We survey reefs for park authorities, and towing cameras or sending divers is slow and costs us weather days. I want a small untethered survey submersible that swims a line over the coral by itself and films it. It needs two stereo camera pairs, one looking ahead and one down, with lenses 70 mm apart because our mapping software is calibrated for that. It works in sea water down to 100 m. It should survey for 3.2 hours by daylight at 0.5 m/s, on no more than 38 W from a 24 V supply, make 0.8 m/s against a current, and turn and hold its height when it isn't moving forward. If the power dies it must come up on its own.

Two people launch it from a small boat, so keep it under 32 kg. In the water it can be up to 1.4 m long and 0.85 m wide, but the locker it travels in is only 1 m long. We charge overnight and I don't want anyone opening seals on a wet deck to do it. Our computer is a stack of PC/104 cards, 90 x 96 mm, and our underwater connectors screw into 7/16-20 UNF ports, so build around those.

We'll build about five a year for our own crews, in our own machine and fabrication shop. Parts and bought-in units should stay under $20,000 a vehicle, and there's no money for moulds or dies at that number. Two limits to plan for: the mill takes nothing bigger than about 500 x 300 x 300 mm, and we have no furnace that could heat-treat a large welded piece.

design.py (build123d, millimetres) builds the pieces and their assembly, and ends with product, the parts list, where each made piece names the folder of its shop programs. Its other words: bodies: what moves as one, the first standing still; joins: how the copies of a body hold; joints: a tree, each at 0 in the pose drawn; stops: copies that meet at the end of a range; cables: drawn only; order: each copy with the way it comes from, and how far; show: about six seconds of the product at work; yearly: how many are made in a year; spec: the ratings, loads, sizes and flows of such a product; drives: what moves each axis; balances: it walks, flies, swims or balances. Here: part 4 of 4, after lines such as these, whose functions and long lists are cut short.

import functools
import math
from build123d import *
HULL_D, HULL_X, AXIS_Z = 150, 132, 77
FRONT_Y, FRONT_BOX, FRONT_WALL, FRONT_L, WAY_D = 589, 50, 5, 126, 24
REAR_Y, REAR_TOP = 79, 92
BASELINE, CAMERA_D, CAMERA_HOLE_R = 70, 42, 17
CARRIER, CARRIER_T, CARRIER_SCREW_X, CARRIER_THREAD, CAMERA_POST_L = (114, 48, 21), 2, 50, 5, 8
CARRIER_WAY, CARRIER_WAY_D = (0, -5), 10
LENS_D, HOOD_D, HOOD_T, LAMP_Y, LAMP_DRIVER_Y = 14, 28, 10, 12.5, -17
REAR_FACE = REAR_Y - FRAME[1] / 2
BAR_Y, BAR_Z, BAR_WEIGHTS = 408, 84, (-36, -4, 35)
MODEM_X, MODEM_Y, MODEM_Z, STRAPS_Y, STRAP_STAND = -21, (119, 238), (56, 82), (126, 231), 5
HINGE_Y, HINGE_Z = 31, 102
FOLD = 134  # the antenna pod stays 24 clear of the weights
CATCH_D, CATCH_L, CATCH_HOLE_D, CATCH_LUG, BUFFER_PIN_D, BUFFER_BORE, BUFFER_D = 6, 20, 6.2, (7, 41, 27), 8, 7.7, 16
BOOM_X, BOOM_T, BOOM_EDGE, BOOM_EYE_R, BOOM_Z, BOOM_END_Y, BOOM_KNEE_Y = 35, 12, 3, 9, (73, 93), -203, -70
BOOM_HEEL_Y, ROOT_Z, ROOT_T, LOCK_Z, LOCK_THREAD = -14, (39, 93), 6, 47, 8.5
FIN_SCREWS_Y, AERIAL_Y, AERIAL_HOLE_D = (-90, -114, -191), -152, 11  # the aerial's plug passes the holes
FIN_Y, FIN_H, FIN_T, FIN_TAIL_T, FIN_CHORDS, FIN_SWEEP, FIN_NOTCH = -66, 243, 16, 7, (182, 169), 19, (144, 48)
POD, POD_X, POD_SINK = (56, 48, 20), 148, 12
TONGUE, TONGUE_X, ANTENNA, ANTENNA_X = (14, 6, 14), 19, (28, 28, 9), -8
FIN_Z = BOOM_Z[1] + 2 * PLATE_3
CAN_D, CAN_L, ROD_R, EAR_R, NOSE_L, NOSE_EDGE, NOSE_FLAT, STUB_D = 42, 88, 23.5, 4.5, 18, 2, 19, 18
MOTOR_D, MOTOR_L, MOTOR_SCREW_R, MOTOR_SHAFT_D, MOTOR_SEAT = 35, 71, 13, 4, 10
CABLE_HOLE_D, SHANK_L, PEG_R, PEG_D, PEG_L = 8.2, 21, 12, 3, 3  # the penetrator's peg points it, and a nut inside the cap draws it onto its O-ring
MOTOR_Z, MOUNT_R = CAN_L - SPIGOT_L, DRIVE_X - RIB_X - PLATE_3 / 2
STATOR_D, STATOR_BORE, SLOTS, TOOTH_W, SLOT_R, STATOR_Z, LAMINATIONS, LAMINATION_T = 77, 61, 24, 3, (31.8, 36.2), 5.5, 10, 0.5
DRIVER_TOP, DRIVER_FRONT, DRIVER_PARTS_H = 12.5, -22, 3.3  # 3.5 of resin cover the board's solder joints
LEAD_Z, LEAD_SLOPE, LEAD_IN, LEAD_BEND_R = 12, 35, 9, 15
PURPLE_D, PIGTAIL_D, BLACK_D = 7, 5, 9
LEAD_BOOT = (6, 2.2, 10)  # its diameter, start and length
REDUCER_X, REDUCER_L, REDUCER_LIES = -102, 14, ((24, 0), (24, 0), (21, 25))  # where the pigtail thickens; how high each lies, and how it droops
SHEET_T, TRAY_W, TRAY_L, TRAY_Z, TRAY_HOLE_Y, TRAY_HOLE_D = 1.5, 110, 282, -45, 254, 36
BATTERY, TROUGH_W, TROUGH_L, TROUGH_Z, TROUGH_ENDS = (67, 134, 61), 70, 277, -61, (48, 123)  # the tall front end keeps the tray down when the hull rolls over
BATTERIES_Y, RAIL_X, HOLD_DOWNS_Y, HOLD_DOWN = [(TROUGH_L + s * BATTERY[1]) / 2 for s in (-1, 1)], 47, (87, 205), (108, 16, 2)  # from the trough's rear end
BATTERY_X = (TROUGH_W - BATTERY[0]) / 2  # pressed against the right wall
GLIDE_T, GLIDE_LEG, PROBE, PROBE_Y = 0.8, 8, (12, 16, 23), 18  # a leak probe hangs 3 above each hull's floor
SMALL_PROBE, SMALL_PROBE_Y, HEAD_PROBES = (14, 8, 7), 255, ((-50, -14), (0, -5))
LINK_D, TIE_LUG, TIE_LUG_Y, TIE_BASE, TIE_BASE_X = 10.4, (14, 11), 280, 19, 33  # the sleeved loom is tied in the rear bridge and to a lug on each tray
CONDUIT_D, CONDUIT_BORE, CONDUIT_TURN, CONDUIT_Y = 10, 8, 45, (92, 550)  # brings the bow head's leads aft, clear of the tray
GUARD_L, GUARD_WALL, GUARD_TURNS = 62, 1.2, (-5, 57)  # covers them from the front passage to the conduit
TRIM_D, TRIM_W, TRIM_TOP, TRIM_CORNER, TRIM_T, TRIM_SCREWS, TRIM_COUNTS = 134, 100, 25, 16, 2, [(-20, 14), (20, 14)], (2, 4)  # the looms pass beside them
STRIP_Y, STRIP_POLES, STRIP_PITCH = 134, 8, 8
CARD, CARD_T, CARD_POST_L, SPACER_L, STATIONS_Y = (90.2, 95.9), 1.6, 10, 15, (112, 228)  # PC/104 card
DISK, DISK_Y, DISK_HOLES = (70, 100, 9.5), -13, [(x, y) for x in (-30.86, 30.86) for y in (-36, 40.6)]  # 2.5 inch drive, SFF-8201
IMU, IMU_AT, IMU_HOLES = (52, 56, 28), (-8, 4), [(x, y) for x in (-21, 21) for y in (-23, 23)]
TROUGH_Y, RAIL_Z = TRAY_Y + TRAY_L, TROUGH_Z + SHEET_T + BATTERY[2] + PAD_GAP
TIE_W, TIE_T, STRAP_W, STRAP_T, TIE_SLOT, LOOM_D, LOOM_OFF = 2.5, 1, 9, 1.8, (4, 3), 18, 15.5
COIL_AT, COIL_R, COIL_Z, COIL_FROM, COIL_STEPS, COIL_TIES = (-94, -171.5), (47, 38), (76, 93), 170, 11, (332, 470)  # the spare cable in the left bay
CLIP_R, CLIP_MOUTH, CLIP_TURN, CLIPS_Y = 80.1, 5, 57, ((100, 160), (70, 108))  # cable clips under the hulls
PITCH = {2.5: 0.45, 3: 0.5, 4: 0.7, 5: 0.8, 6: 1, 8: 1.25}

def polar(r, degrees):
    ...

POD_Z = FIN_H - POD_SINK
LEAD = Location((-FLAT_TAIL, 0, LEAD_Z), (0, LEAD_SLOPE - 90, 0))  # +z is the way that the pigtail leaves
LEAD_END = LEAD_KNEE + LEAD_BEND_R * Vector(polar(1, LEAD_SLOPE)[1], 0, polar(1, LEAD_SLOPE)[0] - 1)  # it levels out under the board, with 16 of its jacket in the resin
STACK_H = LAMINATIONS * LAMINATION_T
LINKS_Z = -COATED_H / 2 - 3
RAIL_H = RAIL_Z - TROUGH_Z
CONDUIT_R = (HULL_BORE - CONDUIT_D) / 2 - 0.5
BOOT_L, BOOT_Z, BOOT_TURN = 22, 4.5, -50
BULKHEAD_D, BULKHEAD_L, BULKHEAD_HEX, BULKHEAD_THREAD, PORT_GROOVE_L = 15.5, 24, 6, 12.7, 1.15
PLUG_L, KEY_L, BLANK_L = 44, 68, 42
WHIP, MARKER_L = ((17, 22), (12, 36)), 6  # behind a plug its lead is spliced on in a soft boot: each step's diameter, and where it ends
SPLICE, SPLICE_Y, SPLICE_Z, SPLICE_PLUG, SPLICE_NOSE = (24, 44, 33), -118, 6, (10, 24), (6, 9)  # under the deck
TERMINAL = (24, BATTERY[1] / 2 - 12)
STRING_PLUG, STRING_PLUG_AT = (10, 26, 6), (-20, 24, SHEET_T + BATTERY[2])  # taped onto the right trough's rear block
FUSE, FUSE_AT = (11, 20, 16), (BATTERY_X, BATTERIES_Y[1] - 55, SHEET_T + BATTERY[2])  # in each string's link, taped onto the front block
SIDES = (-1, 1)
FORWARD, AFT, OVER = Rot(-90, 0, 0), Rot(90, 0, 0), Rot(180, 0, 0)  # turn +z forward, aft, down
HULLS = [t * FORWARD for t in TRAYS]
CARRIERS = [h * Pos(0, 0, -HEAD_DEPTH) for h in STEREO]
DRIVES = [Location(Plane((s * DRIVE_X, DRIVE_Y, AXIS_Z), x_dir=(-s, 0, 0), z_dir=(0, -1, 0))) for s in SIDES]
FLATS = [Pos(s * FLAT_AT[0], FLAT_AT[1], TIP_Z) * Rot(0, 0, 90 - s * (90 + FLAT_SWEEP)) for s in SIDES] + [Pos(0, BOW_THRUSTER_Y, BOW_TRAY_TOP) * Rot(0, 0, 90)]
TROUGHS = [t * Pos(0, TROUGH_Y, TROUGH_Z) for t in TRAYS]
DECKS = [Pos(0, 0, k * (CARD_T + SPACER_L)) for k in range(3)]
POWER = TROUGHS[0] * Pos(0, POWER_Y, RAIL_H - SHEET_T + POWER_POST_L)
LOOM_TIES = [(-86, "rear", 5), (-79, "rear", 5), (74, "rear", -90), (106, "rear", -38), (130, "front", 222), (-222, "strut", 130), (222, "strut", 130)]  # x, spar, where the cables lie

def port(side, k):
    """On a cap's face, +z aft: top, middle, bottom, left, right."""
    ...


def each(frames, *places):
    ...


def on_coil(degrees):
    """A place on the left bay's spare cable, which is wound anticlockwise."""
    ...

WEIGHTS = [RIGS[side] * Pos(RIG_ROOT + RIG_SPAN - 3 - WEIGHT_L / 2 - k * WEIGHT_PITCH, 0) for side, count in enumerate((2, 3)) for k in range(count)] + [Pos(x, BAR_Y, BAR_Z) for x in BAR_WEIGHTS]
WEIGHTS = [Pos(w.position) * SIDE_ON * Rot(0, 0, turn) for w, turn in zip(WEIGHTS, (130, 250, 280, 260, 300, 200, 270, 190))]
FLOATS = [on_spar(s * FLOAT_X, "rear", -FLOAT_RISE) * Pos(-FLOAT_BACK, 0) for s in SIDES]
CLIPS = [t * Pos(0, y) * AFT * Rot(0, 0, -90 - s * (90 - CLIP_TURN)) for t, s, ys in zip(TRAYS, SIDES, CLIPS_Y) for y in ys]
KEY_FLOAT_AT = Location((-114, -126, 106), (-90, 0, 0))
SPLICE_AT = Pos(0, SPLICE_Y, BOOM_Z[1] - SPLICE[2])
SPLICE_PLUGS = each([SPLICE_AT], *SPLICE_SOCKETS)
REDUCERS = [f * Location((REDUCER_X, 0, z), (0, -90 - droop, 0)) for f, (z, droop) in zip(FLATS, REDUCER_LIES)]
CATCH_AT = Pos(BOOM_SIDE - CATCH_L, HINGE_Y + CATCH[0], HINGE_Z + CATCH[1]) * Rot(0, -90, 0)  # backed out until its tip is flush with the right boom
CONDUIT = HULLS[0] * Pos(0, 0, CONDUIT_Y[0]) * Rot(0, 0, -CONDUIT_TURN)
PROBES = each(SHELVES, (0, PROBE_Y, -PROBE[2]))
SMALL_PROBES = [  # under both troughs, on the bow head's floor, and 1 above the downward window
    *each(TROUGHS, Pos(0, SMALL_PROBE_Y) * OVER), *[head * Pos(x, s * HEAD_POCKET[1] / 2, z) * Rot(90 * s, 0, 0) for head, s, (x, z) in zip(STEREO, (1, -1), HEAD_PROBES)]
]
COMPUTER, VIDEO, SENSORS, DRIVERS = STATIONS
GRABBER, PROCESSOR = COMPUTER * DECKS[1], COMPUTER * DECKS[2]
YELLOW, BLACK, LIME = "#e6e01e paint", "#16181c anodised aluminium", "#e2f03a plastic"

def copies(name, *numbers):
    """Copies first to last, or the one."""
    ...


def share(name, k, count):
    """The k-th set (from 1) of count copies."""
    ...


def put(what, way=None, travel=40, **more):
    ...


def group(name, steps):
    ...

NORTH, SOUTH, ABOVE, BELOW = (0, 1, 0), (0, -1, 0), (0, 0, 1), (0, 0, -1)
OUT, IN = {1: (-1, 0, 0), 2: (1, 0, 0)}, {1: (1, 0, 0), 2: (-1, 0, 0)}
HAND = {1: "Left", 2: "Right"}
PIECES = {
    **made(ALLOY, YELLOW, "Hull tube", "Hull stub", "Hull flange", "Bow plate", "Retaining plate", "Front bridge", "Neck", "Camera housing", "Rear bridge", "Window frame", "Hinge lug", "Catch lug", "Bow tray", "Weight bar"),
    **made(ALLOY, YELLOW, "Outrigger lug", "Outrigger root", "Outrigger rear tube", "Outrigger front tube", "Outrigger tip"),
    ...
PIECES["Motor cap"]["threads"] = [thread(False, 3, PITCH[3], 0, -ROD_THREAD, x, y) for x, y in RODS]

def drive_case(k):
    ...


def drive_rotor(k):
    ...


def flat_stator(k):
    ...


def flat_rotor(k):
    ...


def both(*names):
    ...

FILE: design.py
TAIL = [
    *both("Boom", "Front spar", "Rear spar", "Tip spar", "Strut", "Gusset", "Motor rib", "Joggled rib", "Tip rib", "Wing float", "Float tie", "Rib tie"),
    *[f"{n}-1" for n in ("Root plate", "Rear block", "Deck", "Left tip tray", "Right tip tray", "Fin", "Front foot", "Rear foot", "Deck pad", "Grommet", "Antenna pod", "Antenna", "Pod screw", "Pod nut", "Cable splice")],
    *[c for n, count in (("Hinge bush", 4), ("Tray tie", 4), ("Tip tie", 4), ("Foot tie", 4), ("Loom tie", len(LOOM_TIES)), ("Fin insert", 3), ("Fin screw", 3), ("Splice plug", 4)) for c in copies(n, 1, count)],
    *drive_case(1), *drive_case(2), *flat_stator(1), *flat_stator(2),
]
PROPS, LIFTS = {1: "left propeller", 2: "right propeller"}, {1: "left rotor", 2: "right rotor", 3: "bow rotor"}
BODIES = {"hull": ["Hull tube-1"], "tail": TAIL, "lock": ["Lock screw-1", "Lock washer-1"], "catch": ["Catch screw-1"], **{PROPS[k]: drive_rotor(k) for k in PROPS}, **{LIFTS[k]: flat_rotor(k) for k in LIFTS}}


# ---- Joins
# All welds are TIG, filler 4643, and run all round. Nothing is heat treated: 100 N on a wing tip are 107 MPa in the solid front spar, which bears 110 beside a weld.
# Screws without a lock nut go in with threadlocker; the lock, flange and window screws, which are undone in service, with marine anti-seize; the catch screw has a nylon patch.
# The thread inserts go in wet with a sealing paste. The anode lies on bare metal, and the lock screw bonds the tail to it.
def joined(how, first, others):
    return [[first, other, how] for other in others]


def side_joins(k):
    n = lambda *names: [f"{name}-{k}" for name in names]
    tray, rib = f"{HAND[k]} tip tray-1", f"Motor rib-{k}"
    return [
        *joined("weld", f"Hull stub-{k}", [*n("Hull flange", "Hull tube"), "Rear bridge-1"]),
        *joined("weld", f"Hull tube-{k}", [*n("Bow plate", "Outrigger lug"), "Front bridge-1", "Bow tray-1", "Weight bar-1"]),
        *[j for tube in n("Outrigger rear tube", "Outrigger front tube") for j in joined("weld", tube, n("Outrigger root", "Outrigger tip"))],
        *joined("weld", f"Boom-{k}", ["Root plate-1", "Rear block-1", "Deck-1", *n("Front spar", "Gusset")]),
        *joined("weld", f"Front spar-{k}", n("Gusset", "Motor rib", "Joggled rib", "Tip rib")),
        *joined("weld", f"Rear spar-{k}", ["Rear block-1", rib]),
        *joined("weld", f"Strut-{k}", n("Motor rib", "Joggled rib")),
        *joined("weld", f"Tip spar-{k}", n("Joggled rib", "Tip rib")),
        *joined("press", f"Boom-{k}", share("Hinge bush", k, 2)),
        [f"Cap dowel-{k}", f"Connector cap-{k}", "press"],
        [f"Flange dowel-{k}", f"Hull flange-{k}", "press"],
        [f"Passage liner-{k}", f"Hull stub-{k}", "press"],
        *[[tie, held, "tie"] for tie, spar in zip(share("Tray tie", k, 2), n("Front spar", "Tip spar")) for held in (spar, tray)],
        *[[tie, held, "tie"] for tie in share("Tip tie", k, 2) for held in (f"Tip rib-{k}", tray)],
        *joined("tie", f"Float tie-{k}", n("Wing float", "Rear spar")),
        *joined("tie", f"Bow tie-{k}", ["Bow float-1", "Bow tray-1"]),
        *joined("tie", f"Hull strap-{k}", [("Hull stub-1", "Hull tube-1")[k - 1], "Modem-1"]),  # the front strap lies over the butt weld
        [f"Rib tie-{k}", rib, "tie"],
        *[[tie, held, "tie"] for tie, foot in ((f"Foot tie-{k}", "Front foot-1"), (f"Foot tie-{k + 2}", "Rear foot-1")) for held in (foot, f"Boom-{k}")],
        *joined("press", f"Seal housing-{k}", n("Bearing outer ring", "Shaft seal")),  # both with retaining compound
        [f"Drive pin-{k}", f"Propeller shaft-{k}", "press"],
        [f"Duct insert-{k}", f"Duct-{k}", "press"],  # a knurled insert that is melted in
        *joined("press", f"Camera carrier-{k}", share("Camera standoff", k, 8)),
        *joined("glue", f"Camera carrier-{k}", n("Lamp", "Lamp driver")),
        *joined("press", f"Board tray-{k}", share("Card standoff", k, 8)),
        *joined("press", f"Battery tray-{k}", share("Clinch nut", k, 4)),
        *[[pad, strap, "glue"] for pad, strap in zip(share("Battery pad", k, 2), share("Battery strap", k, 2))],
        *joined("glue", f"Board tray-{k}", [*share("Glide strip", k, 2), f"Leak probe-{k}"]),
        *joined("glue", f"Battery tray-{k}", [*share("Glide strip", k + 2, 2), *share("Trough pad", k, 4), f"Small leak probe-{k}"]),
        *joined("glue", ("Camera housing-1", "Rear bridge-1")[k - 1], [f"Small leak probe-{k + 2}"]),
        [f"Tie base-{k}", "Rear bridge-1", "glue"],  # epoxy
        [f"Link tie-{k}", f"Tie base-{k}", "tie"],
        [f"Link tie-{k + 2}", f"Board tray-{k}", "tie"],
        *joined("glue", f"Hull stub-{k}", share("Cable clip", k, 2)),
        [f"Battery fuse-{k}", f"Battery-{2 * k}", "glue"],  # foam tape
        *[[plate, block, "glue"] for plate, block in zip(share("Battery ballast", k, 2), share("Battery", k, 2))],
    ]


def flat_joins(k):
    stack = share("Lamination", k, LAMINATIONS)
    return [
        *[[a, b, "glue"] for a, b in zip([f"Flat case-{k}", *stack], stack)],  # bonding varnish
        [f"Slot insulation-{k}", stack[0], "glue"],
        *joined("glue", f"Potting-{k}", [f"{n}-{k}" for n in ("Flat case", "Stator winding", "Flat driver board")]),
        *joined("glue", f"Back iron-{k}", [f"Flat rotor-{k}", f"Magnet ring-{k}"]),
        *joined("glue", f"Rotor potting-{k}", [f"Flat rotor-{k}", f"Magnet ring-{k}"]),
        *joined("press", f"Flat rotor-{k}", share("Rotor bush", k, 2)),
    ]


SPAR_NAMES = {"front": "Front spar", "rear": "Rear spar", "strut": "Strut"}
WEIGHT_BARS = ["Outrigger rear tube-1"] * 2 + ["Outrigger rear tube-2"] * 3 + ["Weight bar-1"] * len(BAR_WEIGHTS)
JOINS = [
    *side_joins(1), *side_joins(2), *flat_joins(1), *flat_joins(2), *flat_joins(3),
    *joined("weld", "Neck-1", ["Front bridge-1", "Camera housing-1"]),
    *joined("weld", "Rear bridge-1", ["Hinge lug-1", "Catch lug-1"]),
    *joined("press", "Buffer pin-1", ["Catch lug-1", "Fold buffer-1"]),
    *joined("press", "Cable splice-1", copies("Splice plug", 1, 4)),
    *joined("press", "Battery tray-1", copies("Power standoff", 1, 4)),
    ["Passage liner-3", "Hull tube-1", "press"],
    *joined("glue", "Hull tube-1", ["Conduit-1", "Lead guard-1"]),
    ["String plug-1", "Battery-3", "glue"],  # foam tape
    *joined("glue", "Fin-1", copies("Fin insert", 1, 3)),
    *joined("glue", "Deck-1", ["Deck pad-1", "Cable splice-1"]),
    ["Antenna-1", "Antenna pod-1", "glue"],
    *[[f"Lens hood-{k}", f"Lens-{k}", "press"] for k in range(1, 5)],
    *[[f"Trim weight-{k}", bar, "glue"] for k, bar in enumerate(WEIGHT_BARS, 1)],
    *[[f"Loom tie-{k}", f"{SPAR_NAMES[which]}-{1 + (x > 0)}", "tie"] for k, (x, which, _) in enumerate(LOOM_TIES, 1)],
]

# ---- Joints
LOCK_TURNS, CATCH_TURNS = 20, (CATCH_L - BOOM_T) / PITCH[CATCH_D]
JOINTS = [
    {"name": "lock", "type": "screw", "on": "hull", "moves": "lock", "at": [0, REAR_FACE, LOCK_Z], "axis": list(SOUTH), "pitch": PITCH[5], "range": [0, 360 * LOCK_TURNS], "comes_out": True},
    {"name": "fold", "type": "hinge", "on": "hull", "moves": "tail", "at": [0, HINGE_Y, HINGE_Z], "axis": [-1, 0, 0], "range": [0, FOLD], "after": {"lock": 360 * LOCK_TURNS}, "holds_by": "hand"},
    {"name": "catch", "type": "screw", "on": "tail", "moves": "catch", "at": list(CATCH_AT.position), "axis": list(OUT[2]), "pitch": PITCH[CATCH_D], "range": [0, 360 * CATCH_TURNS], "after": {"lock": 360 * LOCK_TURNS, "fold": FOLD}},
    *[{"name": PROPS[k], "type": "hinge", "on": "tail", "moves": PROPS[k], "at": list(DRIVES[k - 1].position), "axis": list(SOUTH)} for k in PROPS],
    *[{"name": LIFTS[k], "type": "hinge", "on": "tail" if k < 3 else "hull", "moves": LIFTS[k], "at": list(FLATS[k - 1].position), "axis": list(ABOVE)} for k in LIFTS],
]
STOPS = [
    {"joint": "fold", "at": 0, "between": ["Root plate-1", "Rear bridge-1"]},
    {"joint": "fold", "at": FOLD, "between": ["Boom-2", "Fold buffer-1"]},
    {"joint": "catch", "at": 360 * CATCH_TURNS, "between": ["Catch screw-1", "Boom-2"]},
]
THRUSTERS = [
    *[{"joint": PROPS[k], "by": [f"Drive motor-{k}", f"Motor shaft-{k}"], "rated": 0.105, "peak": 0.125, "speed": 6 * 3200} for k in PROPS],  # 10 N each at 1.5 m/s, and 15 N at 1 m/s, the top speed without fairings; 0.03 N m/A, cut off at 4.3 A
    *[{"joint": LIFTS[k], "by": [f"Stator winding-{k}", f"Magnet ring-{k}"], "rated": 0.08, "peak": 0.11, "speed": 6 * 3600} for k in LIFTS],  # 8 N each; 0.033 N m/A, commutated 15 degrees early, cut off at 3.3 A
]


# ---- Order of assembly
def tied(what):
    return put(what, in_place="tied")


def way_of(frame, local):
    """A direction of that frame, in the product's."""
    return [round(v, 4) for v in (frame * Pos(local)).position - frame.position]


def stern_steps(k):
    return [group(f"stern-{k}", [put(f"Hull stub-{k}"), put(f"Hull flange-{k}", SOUTH)]), put(f"@stern-{k}", OUT[k])]


def hull_steps(k):
    return [put(f"Hull tube-{k}"), put(f"Bow plate-{k}", NORTH), put(f"Outrigger lug-{k}", OUT[k])]


def through_mouth(what, aside, y):
    """It comes in by a hull's mouth, as far as y, and goes sideways into its place."""
    return put(what, path=[list(aside), [0, -y - 20, 0]])


def outrigger_steps(k):
    return [put(f"Outrigger root-{k}"), put([f"Outrigger rear tube-{k}", f"Outrigger front tube-{k}"], OUT[k]), put(f"Outrigger tip-{k}", OUT[k])]


def wing_steps(k):
    return [
        put(f"Front spar-{k}", OUT[k]), put(f"Gusset-{k}", ABOVE), put(f"Rear spar-{k}", OUT[k]), put(f"Motor rib-{k}", SOUTH, 240), put(f"Strut-{k}", ABOVE),
        put(f"Joggled rib-{k}", path=[[0, -8, 0], [0, 0, 40]]), put(f"Tip spar-{k}", ABOVE), put(f"Tip rib-{k}", OUT[k]),
    ]


def head_steps(k, out):
    back = [-v for v in out]
    return [
        group(f"carrier-{k}", [put(f"Camera carrier-{k}"), put(share("Camera standoff", k, 8), back, 12), put([f"Lamp-{k}", f"Lamp driver-{k}"], out)]),
        put(f"@carrier-{k}", out), put(share("Carrier screw", k, 2), out),
        put(share("Board camera", k, 2), out), put(share("Camera screw", k, 8), out), put(share("Lens", k, 2), out), put(share("Lens hood", k, 2), out),
        put(f"Small leak probe-{k + 2}", out), put(f"Window O-ring-{k}", out), put(f"Window-{k}", out), put(f"Window frame-{k}", out), put(share("Window screw", k, 24), out),
    ]


def drive_steps(k):
    n = lambda name: f"{name}-{k}"
    two = lambda name: share(name, k, 2)
    return [
        group(n("motor"), [put([n("Drive motor"), n("Motor shaft")]), put(n("Propeller shaft"), SOUTH), put(n("Set screw"), IN[k], 10)]),
        group(n("nozzle"), [put(n("Duct")), put(n("Duct insert"), IN[k], 15)]),
        group(n("drive"), [
            put(n("Seal housing")), put(two("Tube O-ring")[1], in_place="opened"), put("@" + n("motor"), NORTH, 70), put(two("Sealing washer"), SOUTH), put(two("Motor screw"), SOUTH),
            put([n("Bearing outer ring"), n("Bearing inner ring")], SOUTH, 50), put(n("Shaft circlip"), in_place="opened"), put(n("Shaft seal"), SOUTH, 45), put(n("Motor tube"), NORTH, 95),
            group(n("nose"), [put(n("Motor cap")), put(two("Tube O-ring")[0], in_place="opened"), put(n("Penetrator O-ring"), NORTH, 15), put(n("Penetrator"), NORTH, 25), put(n("Penetrator nut"), SOUTH, 15)]),
            put("@" + n("nose"), NORTH, 20), put(two("Tie rod"), SOUTH, 125), put("@" + n("nozzle"), SOUTH, 60), put(two("Rod nut"), SOUTH, 50),
            put(n("Drive pin"), IN[k], 12), put(f"{HAND[k]} propeller-1", SOUTH, 45), put(n("Propeller washer"), SOUTH, 25), put(n("Propeller nut"), SOUTH, 25),
        ]),
        put("@" + n("drive"), BELOW, 100), put(n("Thruster stub"), BELOW), put(two("Thruster washer"), IN[k], 10), put([n("Stub bolt"), n("Duct bolt")], IN[k], 42),
    ]


def flat_steps(k):
    n = lambda name: f"{name}-{k}"
    stack, (lower, upper) = share("Lamination", k, LAMINATIONS), share("Rotor bush", k, 2)
    return [
        group(n("stator"), [put(stack[0]), *[put(sheet, ABOVE, 10) for sheet in stack[1:]], put(n("Slot insulation"), in_place="poured"), put(n("Stator winding"), in_place="wound")]),
        group(n("rotor"), [put(n("Flat rotor")), put(n("Back iron"), BELOW, 15), put(n("Magnet ring"), BELOW, 15), put(n("Rotor potting"), in_place="poured"), put(lower, BELOW, 15), put(upper, ABOVE, 15)]),
        group(n("flat"), [
            put(n("Flat case")), put("@" + n("stator"), ABOVE, 25), put(n("Flat driver board"), ABOVE, 15), put(n("Potting"), in_place="poured"),
            put(n("Pin nut"), BELOW, 10), put(n("Thrust washer"), ABOVE, 20), put("@" + n("rotor"), ABOVE, 20), put(n("Rotor pin"), ABOVE, 20),
        ]),
        put("@" + n("flat"), path=[[0, 20 * (k == 3), 1], [0, 0, 50]]), put(share("Flat screw", k, 3), ABOVE, 30), put(share("Flat nut", k, 3), BELOW, 15),
    ]


def tray_steps(k):
    """The tray is built onto its cap, and both slide in together."""
    n = lambda name: f"{name}-{k}"
    sockets = share("Bulkhead connector", k, 4) + ["Key switch-1" if k == 1 else "Pressure sensor-1"]
    first = sum(TRIM_COUNTS[: k - 1])
    blocks = [group(f"block-{j}", [put(f"Battery-{j}"), put(f"Battery ballast-{j}", BELOW)]) for j in (2 * k - 1, 2 * k)]
    straps = [step for j in (2 * k - 1, 2 * k) for step in (group(f"strap-{j}", [put(f"Battery strap-{j}"), put(f"Battery pad-{j}", BELOW)]), put(f"@strap-{j}", ABOVE))]
    cards = [
        put("Supply card-1", ABOVE), put(copies("Card spacer", 1, 4), ABOVE), put("Frame grabber-1", ABOVE), put(copies("Card spacer", 5, 8), ABOVE), put("Processor card-1", ABOVE),
        put("Video board-1", ABOVE), put(copies("Card spacer", 9, 12), ABOVE),
        group("disk", [put("Disk plate-1"), put("Hard disk-1", ABOVE), put(copies("Unit screw", 1, 4), BELOW)]), put("@disk", ABOVE),
        put("Terminal strip-1", ABOVE), put(both("Strip screw"), ABOVE), put(both("Strip nut"), BELOW, 10),
        put("Power board-1", ABOVE), put(copies("Card screw", 1, 8) + copies("Card screw", 17, 20), ABOVE),
        put("Heat strap-1", path=[[0, 6, 6], [0, 9, 0], [0, 0, 60]]), put(both("Spreader screw"), ABOVE), put(both("Heat strap screw"), path=[[0, 25, 0], [0, 0, 60]]),
    ] if k == 1 else [
        group("sensors", [put("Sensor board-1"), put("Inertial unit-1", ABOVE), put(copies("Unit screw", 5, 8), BELOW)]), put("@sensors", ABOVE),
        put("Drive board-1", ABOVE), put(copies("Card screw", 9, 16), ABOVE), put("String plug-1", ABOVE),
    ]
    return [
        group(n("shelf"), [put(n("Board tray")), put(share("Card standoff", k, 8), BELOW, 15), put([*share("Glide strip", k, 2), n("Leak probe")], BELOW)]),
        group(n("trough"), [
            put(n("Battery tray")), put(share("Clinch nut", k, 4) + copies("Power standoff", 1, 4) * (k == 1), BELOW, 15), put([*share("Glide strip", k + 2, 2), n("Small leak probe")], BELOW),
            put(share("Trough pad", k, 4), ABOVE, 120),
        ]),
        group(n("tray"), [
            put(n("Connector cap")), put(n("Cap dowel"), SOUTH, 10), put(share("Port O-ring", k, 5), SOUTH), put(sockets, SOUTH), put(share("Cap O-ring", k, 2), in_place="opened"), put(share("Tray standoff", k, 4), NORTH),
            put("@" + n("shelf"), NORTH), put(share("Tray screw", k, 4), NORTH, 12),
            put("@" + n("trough"), ABOVE, 80), put(share("Joint screw", k, 4), ABOVE, 12), put(share("Joint nut", k, 4), BELOW, 10),
            *[put(f"Trim plate-{first + j}", NORTH, 10) for j in range(1, TRIM_COUNTS[k - 1] + 1)], put(share("Trim screw", k, 2), NORTH, 25), put(share("Trim nut", k, 2), SOUTH, 15),
            blocks[1], put(f"@block-{2 * k}", path=[[0, -25, 0], [0, 0, 70]]), blocks[0], put(f"@block-{2 * k - 1}", ABOVE, 70),
            *straps, put(share("Strap screw", k, 4), ABOVE), put(n("Battery fuse"), ABOVE), *cards,
        ]),
        put(n("Flange dowel"), SOUTH, 10), put("@" + n("tray"), SOUTH, 620), tied(f"Link tie-{k + 2}"), put(n("Retaining plate"), SOUTH), put(share("Flange screw", k, 6), SOUTH),
    ]


ORDER = [
    put("Rear bridge-1"), put(["Hinge lug-1", "Catch lug-1"], ABOVE), *stern_steps(1), *stern_steps(2),  # the stern goes to the mill before the tubes are welded on
    group("head", [put("Front bridge-1"), put("Neck-1", NORTH), put("Camera housing-1", NORTH)]),
    group("left hull", hull_steps(1)), put("@left hull", NORTH), put("@head", OUT[2]), put(["Bow tray-1", "Weight bar-1"], OUT[2]),
    group("right hull", hull_steps(2)), put("@right hull", OUT[2]),
    *[step for k in (1, 2) for step in (group(f"outrigger-{k}", outrigger_steps(k)), put(f"@outrigger-{k}", OUT[k]), put(share("Outrigger screw", k, 2), OUT[k], 22))],
    through_mouth("Passage liner-3", (-20, 0, 0), FRONT_Y), *[through_mouth(f"Passage liner-{k}", [20 * v for v in OUT[k]], REAR_Y) for k in (1, 2)], through_mouth("Conduit-1", (-10, 0, -10), CONDUIT_Y[1]),
    through_mouth("Lead guard-1", (-20, 0, -8), CONDUIT_Y[1] + GUARD_L), put(both("Tie base"), BELOW, 80), tied(both("Link tie")), put(copies("Thread insert", 1, 13), SOUTH, 12),
    put("Buffer pin-1", IN[2], 25), put("Fold buffer-1", IN[2], 15), put("Anode-1", NORTH), put("Anode screw-1", NORTH),
    *head_steps(1, NORTH), *head_steps(2, BELOW), put("Port O-ring-11", NORTH), put("Vent valve-1", NORTH), *tray_steps(1), *tray_steps(2), *flat_steps(3),
    put("Bow float-1", ABOVE, 60), tied(both("Bow tie")), put("Modem-1", IN[1], 30), tied(both("Hull strap")), put(copies("Cable clip", 1, 4), BELOW), put(copies("Lifting eye", 1, 3), ABOVE), put(copies("Eye screw", 1, 6), ABOVE),
    group("tail", [
        put("Root plate-1"), put("Boom-1", OUT[1]), put("Boom-2", OUT[2]), put("Rear block-1", SOUTH), put("Deck-1", ABOVE), *wing_steps(1), *wing_steps(2),
        put(["Hinge bush-1", "Hinge bush-4"], OUT[1], 10), put(["Hinge bush-2", "Hinge bush-3"], OUT[2], 10), put("Catch screw-1", IN[2], 15),
        *drive_steps(1), *drive_steps(2),
        put(["Left tip tray-1", "Right tip tray-1"], BELOW), tied(copies("Tray tie", 1, 4) + copies("Tip tie", 1, 4)), *flat_steps(1), *flat_steps(2),
        *[put(f"Wing float-{k}", way_of(FLOATS[k - 1], (-1, 0, 0))) for k in (1, 2)], tied(both("Float tie")), put("Cable splice-1", BELOW), put("Deck pad-1", ABOVE), put("Grommet-1", ABOVE, 10),
        group("pod", [put("Antenna pod-1"), put("Antenna-1", BELOW)]),
        group("fin", [
            put("Fin-1"), put(copies("Fin insert", 1, 3), BELOW), put(["Front foot-1", "Rear foot-1"], BELOW), put(copies("Fin screw", 1, 3), BELOW),
            put("@pod", ABOVE), put("Pod screw-1", OUT[1]), put("Pod nut-1", OUT[2]),
        ]),
        put("@fin", ABOVE), tied(copies("Foot tie", 1, 4)),
    ]),
    put("@tail", SOUTH, 100), *[step for k in (1, 2) for step in (put(f"Hinge pin-{k}", IN[k], 28), put(f"Hinge clip-{k}", ABOVE, 15))],

    put("Lock washer-1", SOUTH, 10), put("Lock screw-1", SOUTH, 20), *[put(f"Splice plug-{k}", way_of(at, ABOVE), 12) for k, at in enumerate(SPLICE_PLUGS, 1)],
    tied(copies("Loom tie", 1, len(LOOM_TIES)) + both("Rib tie")), put(copies("Trim weight", 1, len(WEIGHTS)), in_place="wound"),
    put(copies("Short plug", 1, 4), SOUTH, 18), put(copies("Cable plug", 1, 4), path=[[0, -20, 0], [0, 0, 100]]),
    put("Key plug-1", path=[[0, -12, 0], [0, 0, -15], [0, -80, 0]]), put("Key float-1", ABOVE),
]

# ---- Cables
# 24 V: two strings of two 12 V blocks, each with a 15 A fuse in its link and another on the power board, whose MOSFETs the key's magnet turns on softly through a dry reed contact.
#   Pulling the key stops every drive, wet or dry, as does a silent bus.
#   Drives, 15 A fuse, 13 A on 2.5 mm2: by the link loom to the drive board; two H-bridges, 3.5 A each, by the black cables to the drive motors;
#   a 10 A fuse and CAN by the purple cables to the three flat thrusters, 2 A each, whose potted drivers have a 4 A fuse each and find the rotor without a sensor; a 1 A fuse to the sensor board.
#   Computer, 3 A fuse, on 0.75 mm2: by the terminal strip, whose even poles are plus and odd poles minus, to the supply card and the modem (0.2 A while it sends).
# 5 V: supply card, 3 A: processor, frame grabber, disk, and behind a 2 A fuse the video board with its four cameras; it switches the lamps, 0.6 A each.
#   Its oscillator clocks all four cameras, and the grabber starts them together.
# 5 V: the sensor board's own converter, 0.4 A: inertial unit, pressure sensor and GPS receiver. It also reads the battery's voltage.
#   The hulls' leak probes go to the processor and the sensor board, the heads' through the video board.
# Charging, 28.8 V, 1.5 A on 0.75 mm2: from the left cap's top port, through a 3 A fuse and a diode that keeps its pins dead in the sea, to both strings; the key is out.
#   The hulls and the vent valve's port stay shut; after a repair, a vacuum test through that port comes before the dive.
# The trays come out for repairs only. The link loom is tied in the rear bridge and to each tray, and stops a tray after 410, with no pull on a plug.
#   After 380 its tie and all the keyed plugs that bind the tray to the hull lie outside, open from above; with these undone, the tray comes right out.
POWER_PLUGS = {"left": (-22, 22), "right": (-8, -22), "drives": (24, -22), "computer": (24, 24), "key": (-30, -25), "charge": (-21, -25)}
VIDEO_PLUGS = {"bow": (-15, 42), "down": (15, 42), "grabber": (-16, -42)}
SENSOR_PLUGS = {"depth": (-20, -42), "gps": (2, -42), "leak": (20, -42), "link": (-22, 42), "imu": (-2, 42), "bus": (18, 42)}
DRIVE_PLUGS = {"supply": (-22, -38), "bus": (18, -42), "right": (-18, 40), "left": (2, 40), "flat": (22, 40)}
FLAT_PADS, FLAT_CORES, FLAT_PHASES = (-48.5, -42.5), (-6, -2, 2, 6), (-4, 0, 4)  # x of both rows; y of 24 V, CAN high, CAN low and ground; y of the phases
PURPLE, PALE, RUBBER, RED, GREY = "#9a86d8 plastic", "#d8d4ee plastic", "black rubber", "red plastic", "grey plastic"
WEST, EAST = OUT[1], OUT[2]


def cable(d, finish, leaves, arrives, hull=(), tail=()):
    """It runs through its points on the hull, then through those on the tail, and leaves and arrives in the ways given."""
    points = [Vector(p) for p in (*hull, *tail)]
    ways = [Vector(leaves), *[(b - a).normalized() * (c - b).length + (c - b).normalized() * (b - a).length for a, b, c in zip(points, points[1:], points[2:])], Vector(arrives)]
    for k, (a, b) in enumerate(zip(points, points[1:])):
        if sum(abs(v) > 0.01 for v in b - a) == 1 and 0 < k < len(points) - 2:  # a straight run
            ways[k] = ways[k + 1] = b - a
    for k, (a, b, c) in enumerate(zip(points, points[1:], points[2:])):
        if (b - a).get_angle(c - b) < 0.1:
            ways[k] = ways[k + 2] = b - a
    bodies = ["hull"] * len(hull) + ["tail"] * len(tail)
    return {"d": d, "finish": finish, "through": [[body, [round(v, 2) for v in p], [round(v, 3) for v in way.normalized()]] for body, p, way in zip(bodies, points, ways)]}


def spot(frame, *local):
    return (frame * Pos(*local)).position


def inside(side, *points):
    """Points with x from that hull's axis."""
    return [(x + SIDES[side] * HULL_X, y, z) for x, y, z in points]


def pin(side, k):
    return spot(port(side, k), 0, 0, -BULKHEAD_THREAD)


def tab(battery, pole):
    side, front = divmod(battery, 2)
    return spot(TROUGHS[side], BATTERY_X + pole * TERMINAL[0], BATTERIES_Y[front] + TERMINAL[1] * (1 - 2 * front), SHEET_T + BATTERY[2] + 5)


def fuse_end(side, end):
    return spot(TROUGHS[side] * Pos(FUSE_AT), 0, end * FUSE[1] / 2, FUSE[2] / 2)


def pole(k, side):
    return spot(TROUGHS[0], RAIL_X + side * 8.25, STRIP_Y + (k - (STRIP_POLES - 1) / 2) * STRIP_PITCH, RAIL_H + 3.5)


def plug(board, place, aside=0):
    return spot(board, place[0] + aside, place[1], CARD_T + 3)


def clipped(side):
    """Through both clips under that hull."""
    return [spot(CLIPS[2 * side + k], CLIP_R, 0, z) for k, z in enumerate((7, -7))]


def spliced(k):
    return spot(SPLICE_PLUGS[k], 0, 0, SPLICE_PLUG[1])


def reduced(k):
    return spot(REDUCERS[k], 0, 0, REDUCER_L)


def pigtail(k):
    """From the reducer, through boot and case, to its end in the resin; reducer and boot are adhesive-lined shrink tube."""
    body, out = "tail" if k < 2 else "hull", way_of(FLATS[k] * LEAD, ABOVE)
    boot = [spot(FLATS[k] * LEAD, 0, 0, z) for z in (LEAD_BOOT[1], LEAD_BOOT[1] + LEAD_BOOT[2])]
    points = [REDUCERS[k].position, boot[1], *[spot(FLATS[k] * LEAD, 0, 0, z) for z in (0, -LEAD_IN)], spot(FLATS[k], *LEAD_END)]
    ahead = way_of(REDUCERS[k], BELOW)
    return [
        cable(PIGTAIL_D, PURPLE, ahead, way_of(FLATS[k], EAST), **{body: points}),
        cable(PURPLE_D + 1, PALE, ahead, ahead, **{body: [spot(REDUCERS[k], 0, 0, REDUCER_L + 5), REDUCERS[k].position]}),  # it grips the thick jacket too
        cable(LEAD_BOOT[0], PALE, out, out, **{body: boot}),
    ]


def coil_tie(turn):
    """A cable tie round two turns of the spare cable."""
    at = Pos((on_coil(turn) + on_coil(turn + 360)) / 2) * Rot(0, 0, turn) * FORWARD
    ahead = way_of(at, NORTH)
    return cable(2 * TIE_T, LIME, ahead, ahead, tail=[spot(at, *polar(LOOM_D / 2 + TIE_T, 60 * k), 0) for k in range(7)])


def whip(side, k, *rises):
    """From a cable plug to the end of its boot; rises: how far each step ends to the side and above."""
    return [spot(port(side, k), 0, 0, PLUG_L), *[spot(port(side, k), x, z, PLUG_L + end) for (_, end), (x, z) in zip(WHIP, rises)]]


def booted(lead):
    return [lead, *[{**lead, "d": d, "through": lead["through"][k : k + 2]} for k, (d, _) in enumerate(WHIP)]]


def marked(lead):
    """A motor's lead, with its boot and the marker sleeve behind it."""
    body, point, way = lead["through"][len(WHIP) + 1]
    ends = [Vector(point) + s * MARKER_L / 2 * Vector(way) for s in SIDES]
    return [*booted(lead), cable(lead["d"] + 1.5, PALE, way, way, **{body: ends})]


BOOTS = each(DRIVES, Pos(0, 0, -NOSE_L) * Rot(0, 0, BOOT_TURN) * OVER * Pos(BOOT_L, 0, BOOT_Z))
KEY_TAG = [spot(KEY_FLOAT_AT, 0, 0, z) for z in (30, 20)]
WET = [
    cable(PURPLE_D, PURPLE, WEST, way_of(REDUCERS[0], BELOW), tail=[
        spliced(0), (-62, -106, 68), (-92, -108, 71), (-122, -128, 73), *[on_coil(COIL_FROM + 60 * k) for k in range(COIL_STEPS + 1)], (-128, -134, 100), (-149, -146, 100), (-171, -178, 101), reduced(0)]),
    cable(PURPLE_D, PURPLE, EAST, way_of(REDUCERS[1], BELOW), tail=[
        spliced(1), (66, -140, 64), (100, -146, 50), (134, -166, 46), (140, -208, 61), (107, -218, 69), (69, -185, 77), (64, -146, 78), (78, -112, 75), (106, -100, 73), (138, -116, 74),
        (150, -140, 92), (155, -158, 100), (173, -184, 102), reduced(1)]),
    cable(PURPLE_D, PURPLE, way_of(REDUCERS[2], ABOVE), SOUTH, hull=[
        reduced(2), (-10, 330, 57), (-36, 298, 48), (-55, 262, 40), (-70, 218, 21), *clipped(0)[::-1], (-86, 55, 7), (-74, 24, 6), (-68, -22, 14)], tail=[
        (-90, -80, 36), (-109, -128, 52), (-92, -162, 60), (-57, -157, 57), (-48, -128, 49), (-58, -84, 44), (-46, -50, 50), (-18, -48, 60), spliced(2)]),  # its bight is drawn out by the fold
    *pigtail(0), *pigtail(1), *pigtail(2), *map(coil_tie, COIL_TIES),
    cable(PURPLE_D, PURPLE, SOUTH, SOUTH, hull=[spot(port(1, 2), 0, 0, BLANK_L), (118, -78, 36), (84, -80, 36), (56, -52, 42)], tail=[(24, -48, 56), (6, -74, 66), spot(SPLICE_AT, 6, SPLICE[1] / 2, SPLICE_Z)]),
    *marked(cable(BLACK_D, RUBBER, SOUTH, way_of(BOOTS[1], (-1, 0, 0)), hull=[*whip(1, 0, (-1, -0.5), (-3, -1.5)), (118, -110, 110)], tail=[
        (94, -140, 99), (83, -172, 92), (97, -196, 81), (122, -197, 68), (145, -179, 60), (144, -146, 60), (118, -122, 61), (84, -122, 62), (54, -148, 54), (22, -184, 48), (-2, -218, 42), (-2, -250, 46), (20, -272, 62), (48, -284, 88),
        (86, -288, 110), (128, -276, 122), (158, -246, 123), (178, -216, 110), BOOTS[1].position])),
    *marked(cable(BLACK_D - 1, RUBBER, SOUTH, way_of(BOOTS[0], (-1, 0, 0)), hull=[*whip(1, 4, (0, 2.5), (-0.5, 6.5)), (167, -108, 95)], tail=[
        (152, -136, 104), (143, -158, 99), (140, -186, 101), (128, -208, 87), (100, -225, 73), (72, -226, 71), (30, -220, 67), (-20, -214, 66), (-70, -200, 54), (-120, -190, 44), (-165, -200, 43), BOOTS[0].position])),
    cable(2.5, RUBBER, SOUTH, SOUTH, hull=[spot(port(1, 1), 0, 0, BLANK_L), (122, -58, 80), (98, -46, 88), (66, -18, 104)], tail=[
        (34, -6, 112), (6, 14, 106), (-16, 8, 94), (-20, -24, 84), (-6, -66, 80), spot(SPLICE_AT, 0, SPLICE[1] / 2, 20)]),
    cable(2.5, RUBBER, SOUTH, ABOVE, tail=[
        spliced(3), (0, -172, 74), (0, -165, 82), (0, -157, 85), (0, AERIAL_Y, 93), (0, AERIAL_Y, FIN_Z + 8), (0, FIN_Y - POD_X - ANTENNA_X, FIN_Z + POD_Z - 40), (0, FIN_Y - POD_X - ANTENNA_X, FIN_Z + POD_Z)]),  # the aerial
    cable(PURPLE_D, RUBBER, SOUTH, ABOVE, hull=[
        spot(port(0, 2), 0, 0, BLANK_L), (-120, -70, 35), (-86, -74, 26), (-30, -48, 12), (40, -15, 7), (74, 24, 6), *clipped(1), (72, 146, 12), (30, 160, 14), (-14, 163, 22), (-36, 164, MODEM_Z[0])]),  # the modem
    *booted(cable(10, RUBBER, SOUTH, SOUTH, hull=[*whip(0, 3, (0, 2.5), (0, 7)), (-173, -110, 95)], tail=[(-173, -144, 104)])),  # the network tail, blanked
    *booted(cable(10, RUBBER, SOUTH, SOUTH, hull=whip(0, 0, (0, 0), (0, 0)))),  # the charging port's blank
    cable(1.5, "white plastic", SOUTH, SOUTH, hull=[spot(port(0, 1), 0, 0, KEY_L), (-126, -81, 90), *KEY_TAG]),  # the key's lanyard
    cable(6, PALE, SOUTH, SOUTH, hull=KEY_TAG),  # its crimp sleeve
]


def pair(d, leaves, arrives, first, last, way):
    """A red and a black wire side by side, between two pairs of terminals; way gives the points of each."""
    return [cable(d, finish, leaves, arrives, hull=[first[k], *way(s), last[k]]) for k, (s, finish) in enumerate(zip(SIDES, (RED, "black plastic")))]


def poles(board, place, ahead=0):
    return [plug(board, (place[0], place[1] + ahead), aside) for aside in (-2.5, 2.5)]


XT30_L, LANE_X, LANE_R = 4, (TRAY_W + LINK_D) / 2, 12.5  # from a plug's middle to its contacts; the loom's middle beside a tray, and the bend into that channel
LINK = {"can": (-3.1, 0), "string": ((0, 0), (3.1, 0)), "drives": ((-1.55, 2.7), (1.55, 2.7)), "down": ((-1.3, -2.3), (1.3, -2.3), (-3.2, -2.3), (3.2, -2.3))}  # where each wire lies in the loom
HEAD_PINS = (7.5, 2.5, -2.5, -7.5)  # where both cameras' leads, the lamp's and the probe's enter a head's plug


def lane(side, aside, above, y):
    return SIDES[side] * (HULL_X - LANE_X - aside), y, AXIS_Z + above


def loom(side, aside, above):
    """From the tie in the rear bridge, through the liner, and along the channel beside that hull's tray to the tie on its lug."""
    y, z = REAR_Y + aside, AXIS_Z + above
    return [(SIDES[side] * (TIE_BASE_X - 4), y, z), (SIDES[side] * (HULL_X - LANE_X - LANE_R), y, z), *[lane(side, aside, above, far) for far in (REAR_Y + LANE_R, TIE_LUG_Y + 4)]]


def across(lay):
    """From the right tray's tie to the left one's."""
    return loom(1, *lay)[::-1] + loom(0, *lay)


def bow_way(k):
    """The k-th lead of the bow head: through neck, bridge and liner, up the wall under the guard, down the conduit, and forward again over the cards."""
    (u, v), x, bend = polar(1.6, 45 + 90 * k), VIDEO_PLUGS["bow"][0] + HEAD_PINS[k], 9
    r, length = CONDUIT_R + v, CONDUIT_Y[1] - CONDUIT_Y[0]
    forward = [(u, 755, AXIS_Z + v), (u, 612, AXIS_Z + v), (-24, FRONT_Y - u, AXIS_Z + v), (CONDUIT_R + bend - HULL_X, FRONT_Y - u, AXIS_Z + v - 2)]
    wall = [spot(HULLS[0], *polar(r + out, -turn), FRONT_Y - u) for out, turn in ((1.3, 1), (0, 8), (0, CONDUIT_TURN - 16))]
    conduit = [spot(CONDUIT, r, u, z) for z in (length + 21, 0)]
    return [*forward, *wall, *conduit, *[spot(CONDUIT, r - inward, u, z) for inward, z in ((9, -9 - v), (18 + 2 * v, 0))], *inside(0, (x / 2 + 6, 200, 112), (x, 280, 74), (x, 293, 56))]


def down_way(k):
    """The k-th lead of the downward head: up into the loom, and from its tie round into the bay ahead of the video board."""
    (aside, above), x = LINK["down"][k], VIDEO_PLUGS["down"][0] + HEAD_PINS[k]
    rise = [(-6 - aside, 83 + aside, 62 + k), (-17, 80 + aside, AXIS_Z + above - 2)]
    return [*rise, *loom(0, aside, above), *inside(0, (55 + aside, 298 + aside, 72), (41, 305 + 2 * k, 64), (x + 4, 299 + k, 51))]


def head_leads(head, way, to):
    """Both cameras', the lamp's and the probe's leads leave by the carrier's hole, and end in one plug; two wires join the lamp to its driver."""
    at, top, probe = CARRIERS[head], CARRIER_T + 6, SMALL_PROBES[2 + head]
    local = lambda *points: [spot(at, *p) for p in points]
    starts = [
        *[(2, GREY, way_of(at, (-s, 0, 0)), local((s * (BASELINE / 2 - 3), 0, CAMERA_POST_L - 1.5), (s * 16, -1, 6), (s * 6, -3, 4.6), (s * 1.5, CARRIER_WAY[1] + 1.5, -1))) for s in SIDES],
        (1.5, RED, way_of(at, NORTH), local((0, LAMP_DRIVER_Y + 4.5, top - 1), (0, CARRIER_WAY[1] - 2, 1))),
        (1.5, GREY, way_of(probe, EAST) if head == 0 else way_of(at, BELOW), [
            [spot(probe, SMALL_PROBE[0] / 2, 0, SMALL_PROBE[2] / 2), *local((-25, 20, 17), (-12, 7, 12), (-2, -1, 6), (0, CARRIER_WAY[1] + 3.2, -1))],
            [spot(probe, 0, SMALL_PROBE[1] / 2, SMALL_PROBE[2] / 2), *local((1, -16, 15), (2.5, -8, 9), (2.5, CARRIER_WAY[1] - 1, -1))],
        ][head]),
    ]
    leads = [cable(d, finish, leaves, SOUTH, hull=[*start, *way(k), plug(VIDEO, VIDEO_PLUGS[to], HEAD_PINS[k])]) for k, (d, finish, leaves, start) in enumerate(starts)]
    return leads + [
        cable(1.5, finish, way_of(at, ABOVE), way_of(at, BELOW), hull=local((8 * s, LAMP_DRIVER_Y, top), (8 * s, -3, 15), (7 * s, LAMP_Y - 2, CARRIER_T + CARD_T))) for s, finish in zip(SIDES, (RED, "black plastic"))
    ]


def motor_leads(k):
    return [cable(1.5, finish, SOUTH, way_of(DRIVES[k], (s, 0, 0)), tail=[spot(DRIVES[k], s, 0, SHANK_L - NOSE_L), spot(DRIVES[k], 7.7 * s, 0, MOTOR_Z - MOTOR_L - 1.4)]) for s, finish in zip(SIDES, (RED, "black plastic"))]


def potted_leads(k):
    """The purple cable's cores to the driver, and its three phases to the winding."""
    body, at, face = "tail" if k < 2 else "hull", FLATS[k], DRIVER_TOP - CARD_T
    up, ahead = way_of(at, ABOVE), way_of(at, EAST)
    cores = [cable(1, RED, ahead, up, **{body: [spot(at, LEAD_END.X, y / 4, LEAD_END.Z), spot(at, FLAT_PADS[0], y, face)]}) for y in FLAT_CORES]
    phases = [cable(0.8, "copper", way_of(at, BELOW), ahead, **{body: [spot(at, FLAT_PADS[1], y, face), spot(at, -40.5, y, 4), spot(at, *polar(sum(SLOT_R) / 2 + 0.6, 180 - 1.7 * y), STATOR_Z + STACK_H / 2 + LINKS_Z + 0.5)]}) for y in FLAT_PHASES]
    return cores + phases


def string_plug(end):
    return [spot(TROUGHS[1] * Pos(STRING_PLUG_AT), 2.5 * s, end * STRING_PLUG[1] / 2, STRING_PLUG[2] / 2) for s in SIDES]


DRY = [
    *[cable(3, "blue plastic", ABOVE, NORTH, hull=[tab(2 * k, 1), *inside(k, (16.5, 445, 94), (BATTERY_X, 451, 91)), fuse_end(k, -1)]) for k in (0, 1)],  # in series, through the fuse
    *[cable(3, "blue plastic", ABOVE, SOUTH, hull=[tab(2 * k + 1, 1), *inside(k, (26.5, 488, 95), (13.5, 500, 91)), fuse_end(k, 1)]) for k in (0, 1)],
    cable(3, RED, ABOVE, SOUTH, hull=[tab(0, -1), *inside(0, (-26, 440, 98)), poles(POWER, POWER_PLUGS["left"], XT30_L)[0]]),
    cable(3, "black plastic", ABOVE, SOUTH, hull=[tab(1, -1), *inside(0, (-23, 460, 104)), poles(POWER, POWER_PLUGS["left"], XT30_L)[1]]),
    *pair(3, ABOVE, SOUTH, [tab(2, -1), tab(3, -1)], string_plug(1), lambda s: inside(1, (-22 + 2 * s, 448 + 12 * s, 101 + 3 * s), (-20 + 2.5 * s, 406, 93))),  # the right string
    *pair(3, SOUTH, NORTH, string_plug(-1), poles(POWER, POWER_PLUGS["right"], -XT30_L)[::-1], lambda s: [
        *inside(1, (-26 + 2 * s, 318 - s, 80), (-52 - 1.5 * s, 303 + 1.5 * s, 77)), *across(LINK["string"][s > 0]), *inside(0, (46, 300.5 + 1.6 * s, 78), (14, 301 + 1.6 * s, 83), (-5 - 2 * s, 316 - s, 92))]),
    *pair(3, SOUTH, BELOW, poles(POWER, POWER_PLUGS["drives"], -XT30_L), [p + (0, 0, XT30_L) for p in poles(DRIVERS, DRIVE_PLUGS["supply"])], lambda s: [
        *inside(0, (29 + 2 * s, 317 + s, 93), (53 + s, 300 + 1.5 * s, 84)), *across(LINK["drives"][s > 0])[::-1],
        *inside(1, (-46, 298 + 1.6 * s, 84), (-32 + 1.6 * s, 282, 86), (-23 + 2.5 * s, 212, 78))]),  # the drives' feed
    *[cable(LINK_D, GREY, NORTH, NORTH, hull=[lane(k, 0, 0, y) for y in (REAR_Y + 2 * LANE_R, TIE_LUG_Y + 4)]) for k in (0, 1)],  # the loom's sleeve
    *pair(2, NORTH, EAST, poles(POWER, POWER_PLUGS["computer"])[::-1], [pole(0, -1), pole(1, -1)], lambda s: inside(0, (24 - 2 * s, 414 + 2 * s, 96))),
    *pair(2, EAST, WEST, [pole(0, 1), pole(1, 1)], [spot(COMPUTER, 41, y, 7) for y in (7, 13)], lambda s: inside(
        0, (64, 420 + 4 * s, 78), *[(61 + 1.1 * s, y, 66) for y in (380, 190)], (51, 158, 59 - 1.2 * s), (50, 134 + 2 * s, 51 - s))),  # the supply card
    *pair(2, EAST, SOUTH, [pole(2, 1), pole(3, 1)], [pin(0, 2) + (2.5, 0, -1.1 * s) for s in SIDES], lambda s: inside(
        0, (65, 438 + 4 * s, 74), *[(61, y, 60 - 1.1 * s) for y in (390, 50)], (52, 33, 58 - 1.1 * s), (22, 32, 46 - 1.1 * s), (6, 24, 38 - 1.1 * s))),  # the modem
    cable(3, "blue plastic", NORTH, SOUTH, hull=[
        spot(PROCESSOR, 38, 29, 6), *inside(0, (33, 282, 79), (45, 296, 77.5)), *across(LINK["can"])[::-1],
        *inside(1, (-45, 296, 76), (-33, 282, 74), (-36, 200, 66), (-25, 171, 50)), plug(SENSORS, SENSOR_PLUGS["link"])]),  # CAN and serial link
    cable(3, GREY, SOUTH, SOUTH, hull=[plug(POWER, POWER_PLUGS["key"]), *inside(0, (-32, 290, 98), (-37, 90, 98), (-35, 52, 85), (-14, 32, 78)), pin(0, 1)]),
    cable(3, RED, SOUTH, SOUTH, hull=[plug(POWER, POWER_PLUGS["charge"]), *inside(0, (-20, 280, 100), (-6, 80, 116)), pin(0, 0)]),
    cable(2, GREY, SOUTH, NORTH, hull=[spot(PROBES[0], 0, -PROBE[1] / 2, 14), *inside(0, (-4, 42, 25), (-12, 36, 40), (-12, 46, 71)), spot(PROCESSOR, -12, -45, 5.5)]),
    cable(2, GREY, SOUTH, NORTH, hull=[spot(PROBES[1], 0, -PROBE[1] / 2, 14), *inside(1, (6, 42, 24), (16, 38, 36), (20, 50, 46)), plug(SENSORS, SENSOR_PLUGS["leak"])]),
    *[cable(2, GREY, SOUTH, SOUTH, hull=[spot(SMALL_PROBES[k], 0, SMALL_PROBE[1] / 2, 1), *inside(k, (0, TROUGH_Y, AXIS_Z + TROUGH_Z - 1)), spot(PROBES[k], 0, PROBE[1] / 2, 14)]) for k in (0, 1)],  # taped under the trough
    *[cable(3, GREY, NORTH, NORTH, hull=[pin(0, k), *inside(0, (x, y, z)), spot(PROCESSOR, to, -45, 5.5)]) for k, x, y, z, to in ((3, -31, 42, 75, -22), (4, 31, 42, 79, 22), (2, 3, 42, 62, 4))],  # network, console, modem
    cable(3, GREY, NORTH, NORTH, hull=[pin(1, 1), *inside(1, (1, 45, 61)), plug(SENSORS, SENSOR_PLUGS["gps"])]),
    cable(2, GREY, NORTH, NORTH, hull=[spot(port(1, 3), 0, 0, -30), *inside(1, (-23, 46, 66)), plug(SENSORS, SENSOR_PLUGS["depth"])]),
    cable(2, GREY, NORTH, SOUTH, hull=[spot(SENSORS, IMU_AT[0], IMU_AT[1] + IMU[1] / 2, 24), *inside(1, (-6, 154, 66), (-3, 166, 57)), plug(SENSORS, SENSOR_PLUGS["imu"])]),
    cable(3, GREY, NORTH, NORTH, hull=[plug(SENSORS, SENSOR_PLUGS["bus"]), plug(DRIVERS, DRIVE_PLUGS["bus"])]),
    *[cable(4, RUBBER, NORTH, SOUTH, hull=[pin(1, k), *inside(1, *way, (DRIVE_PLUGS[to][0], 270, 82), (DRIVE_PLUGS[to][0], 286, 64)), plug(DRIVERS, DRIVE_PLUGS[to])])
      for k, to, way in ((0, "right", [(0, 46, 120), (-10, 142, 103)]), (4, "left", [(23, 47, 84), (12, 133, 90)]), (2, "flat", [(10, 46, 60), (24, 92, 76)]))],
    *head_leads(0, bow_way, "bow"), *head_leads(1, down_way, "down"),
    cable(3, RUBBER, SOUTH, EAST, hull=[plug(VIDEO, VIDEO_PLUGS["grabber"]), *inside(0, (-30, 168, 49), (-47, 164, 56), (-54, 140, 64)), spot(GRABBER, -42, 10, 6)]),
    cable(1.5, GREY, WEST, EAST, hull=[spot(PROCESSOR, -42, 14, 6), *inside(0, (-51, 138, 79), (-49, 190, 68)), spot(VIDEO * DECKS[1], -DISK[0] / 2, DISK_Y - 10, 6)]),  # the disk's ribbon
    *motor_leads(0), *motor_leads(1), *potted_leads(0), *potted_leads(1), *potted_leads(2),
]


def spun(left, right, tips, bow):
    return {PROPS[1]: 360 * left, PROPS[2]: -360 * right, LIFTS[1]: -360 * tips[0], LIFTS[2]: -360 * tips[1], LIFTS[3]: -360 * bow}


SHOW = [
    {"move": spun(0, 0, (2, 2), 2), "seconds": 1, "steady": True},
    {"light": True, "seconds": 0.3},
    {"move": spun(3, 3, (3, 3), 3), "seconds": 1.3, "steady": True},
    {"move": spun(5, 1, (4, 2), 4), "seconds": 1, "steady": True},
    {"move": spun(5, 1, (2, 0), 2), "seconds": 0.8, "steady": True},
    {"move": {"lock": 360 * LOCK_TURNS}, "seconds": 0.4},
    {"move": {"fold": FOLD}, "seconds": 1.4},
    {"move": {"catch": 360 * CATCH_TURNS}, "seconds": 0.3},
]

product = {
    "name": "Twin-hull underwater ROV",
    "yearly": 5,
    "pieces": PIECES,
    "bodies": BODIES,
    "joins": JOINS,
    "joints": JOINTS,
    "stops": STOPS,
    "drives": THRUSTERS,
    "order": ORDER,
    "cables": WET + DRY,
    "show": SHOW,
    "balances": True,
    "spec": {
        "grams": 26000, "size": [None, 1200, None], "volts": 24, "ip": 68,
        "watts": 38, "run_hours": 3.2,  # surveying by daylight at 0.5 m/s: 22 W of electronics, 11 W to drive, 5 W to stay down; 0.7 m/s take 54 W and last 2.7 h on old, cold cells
        "loads": [{"in": c, "bar": 10} for c in both("Hull tube", "Hull stub", "Motor tube")],  # 100 m of water, which press from outside
    },
}
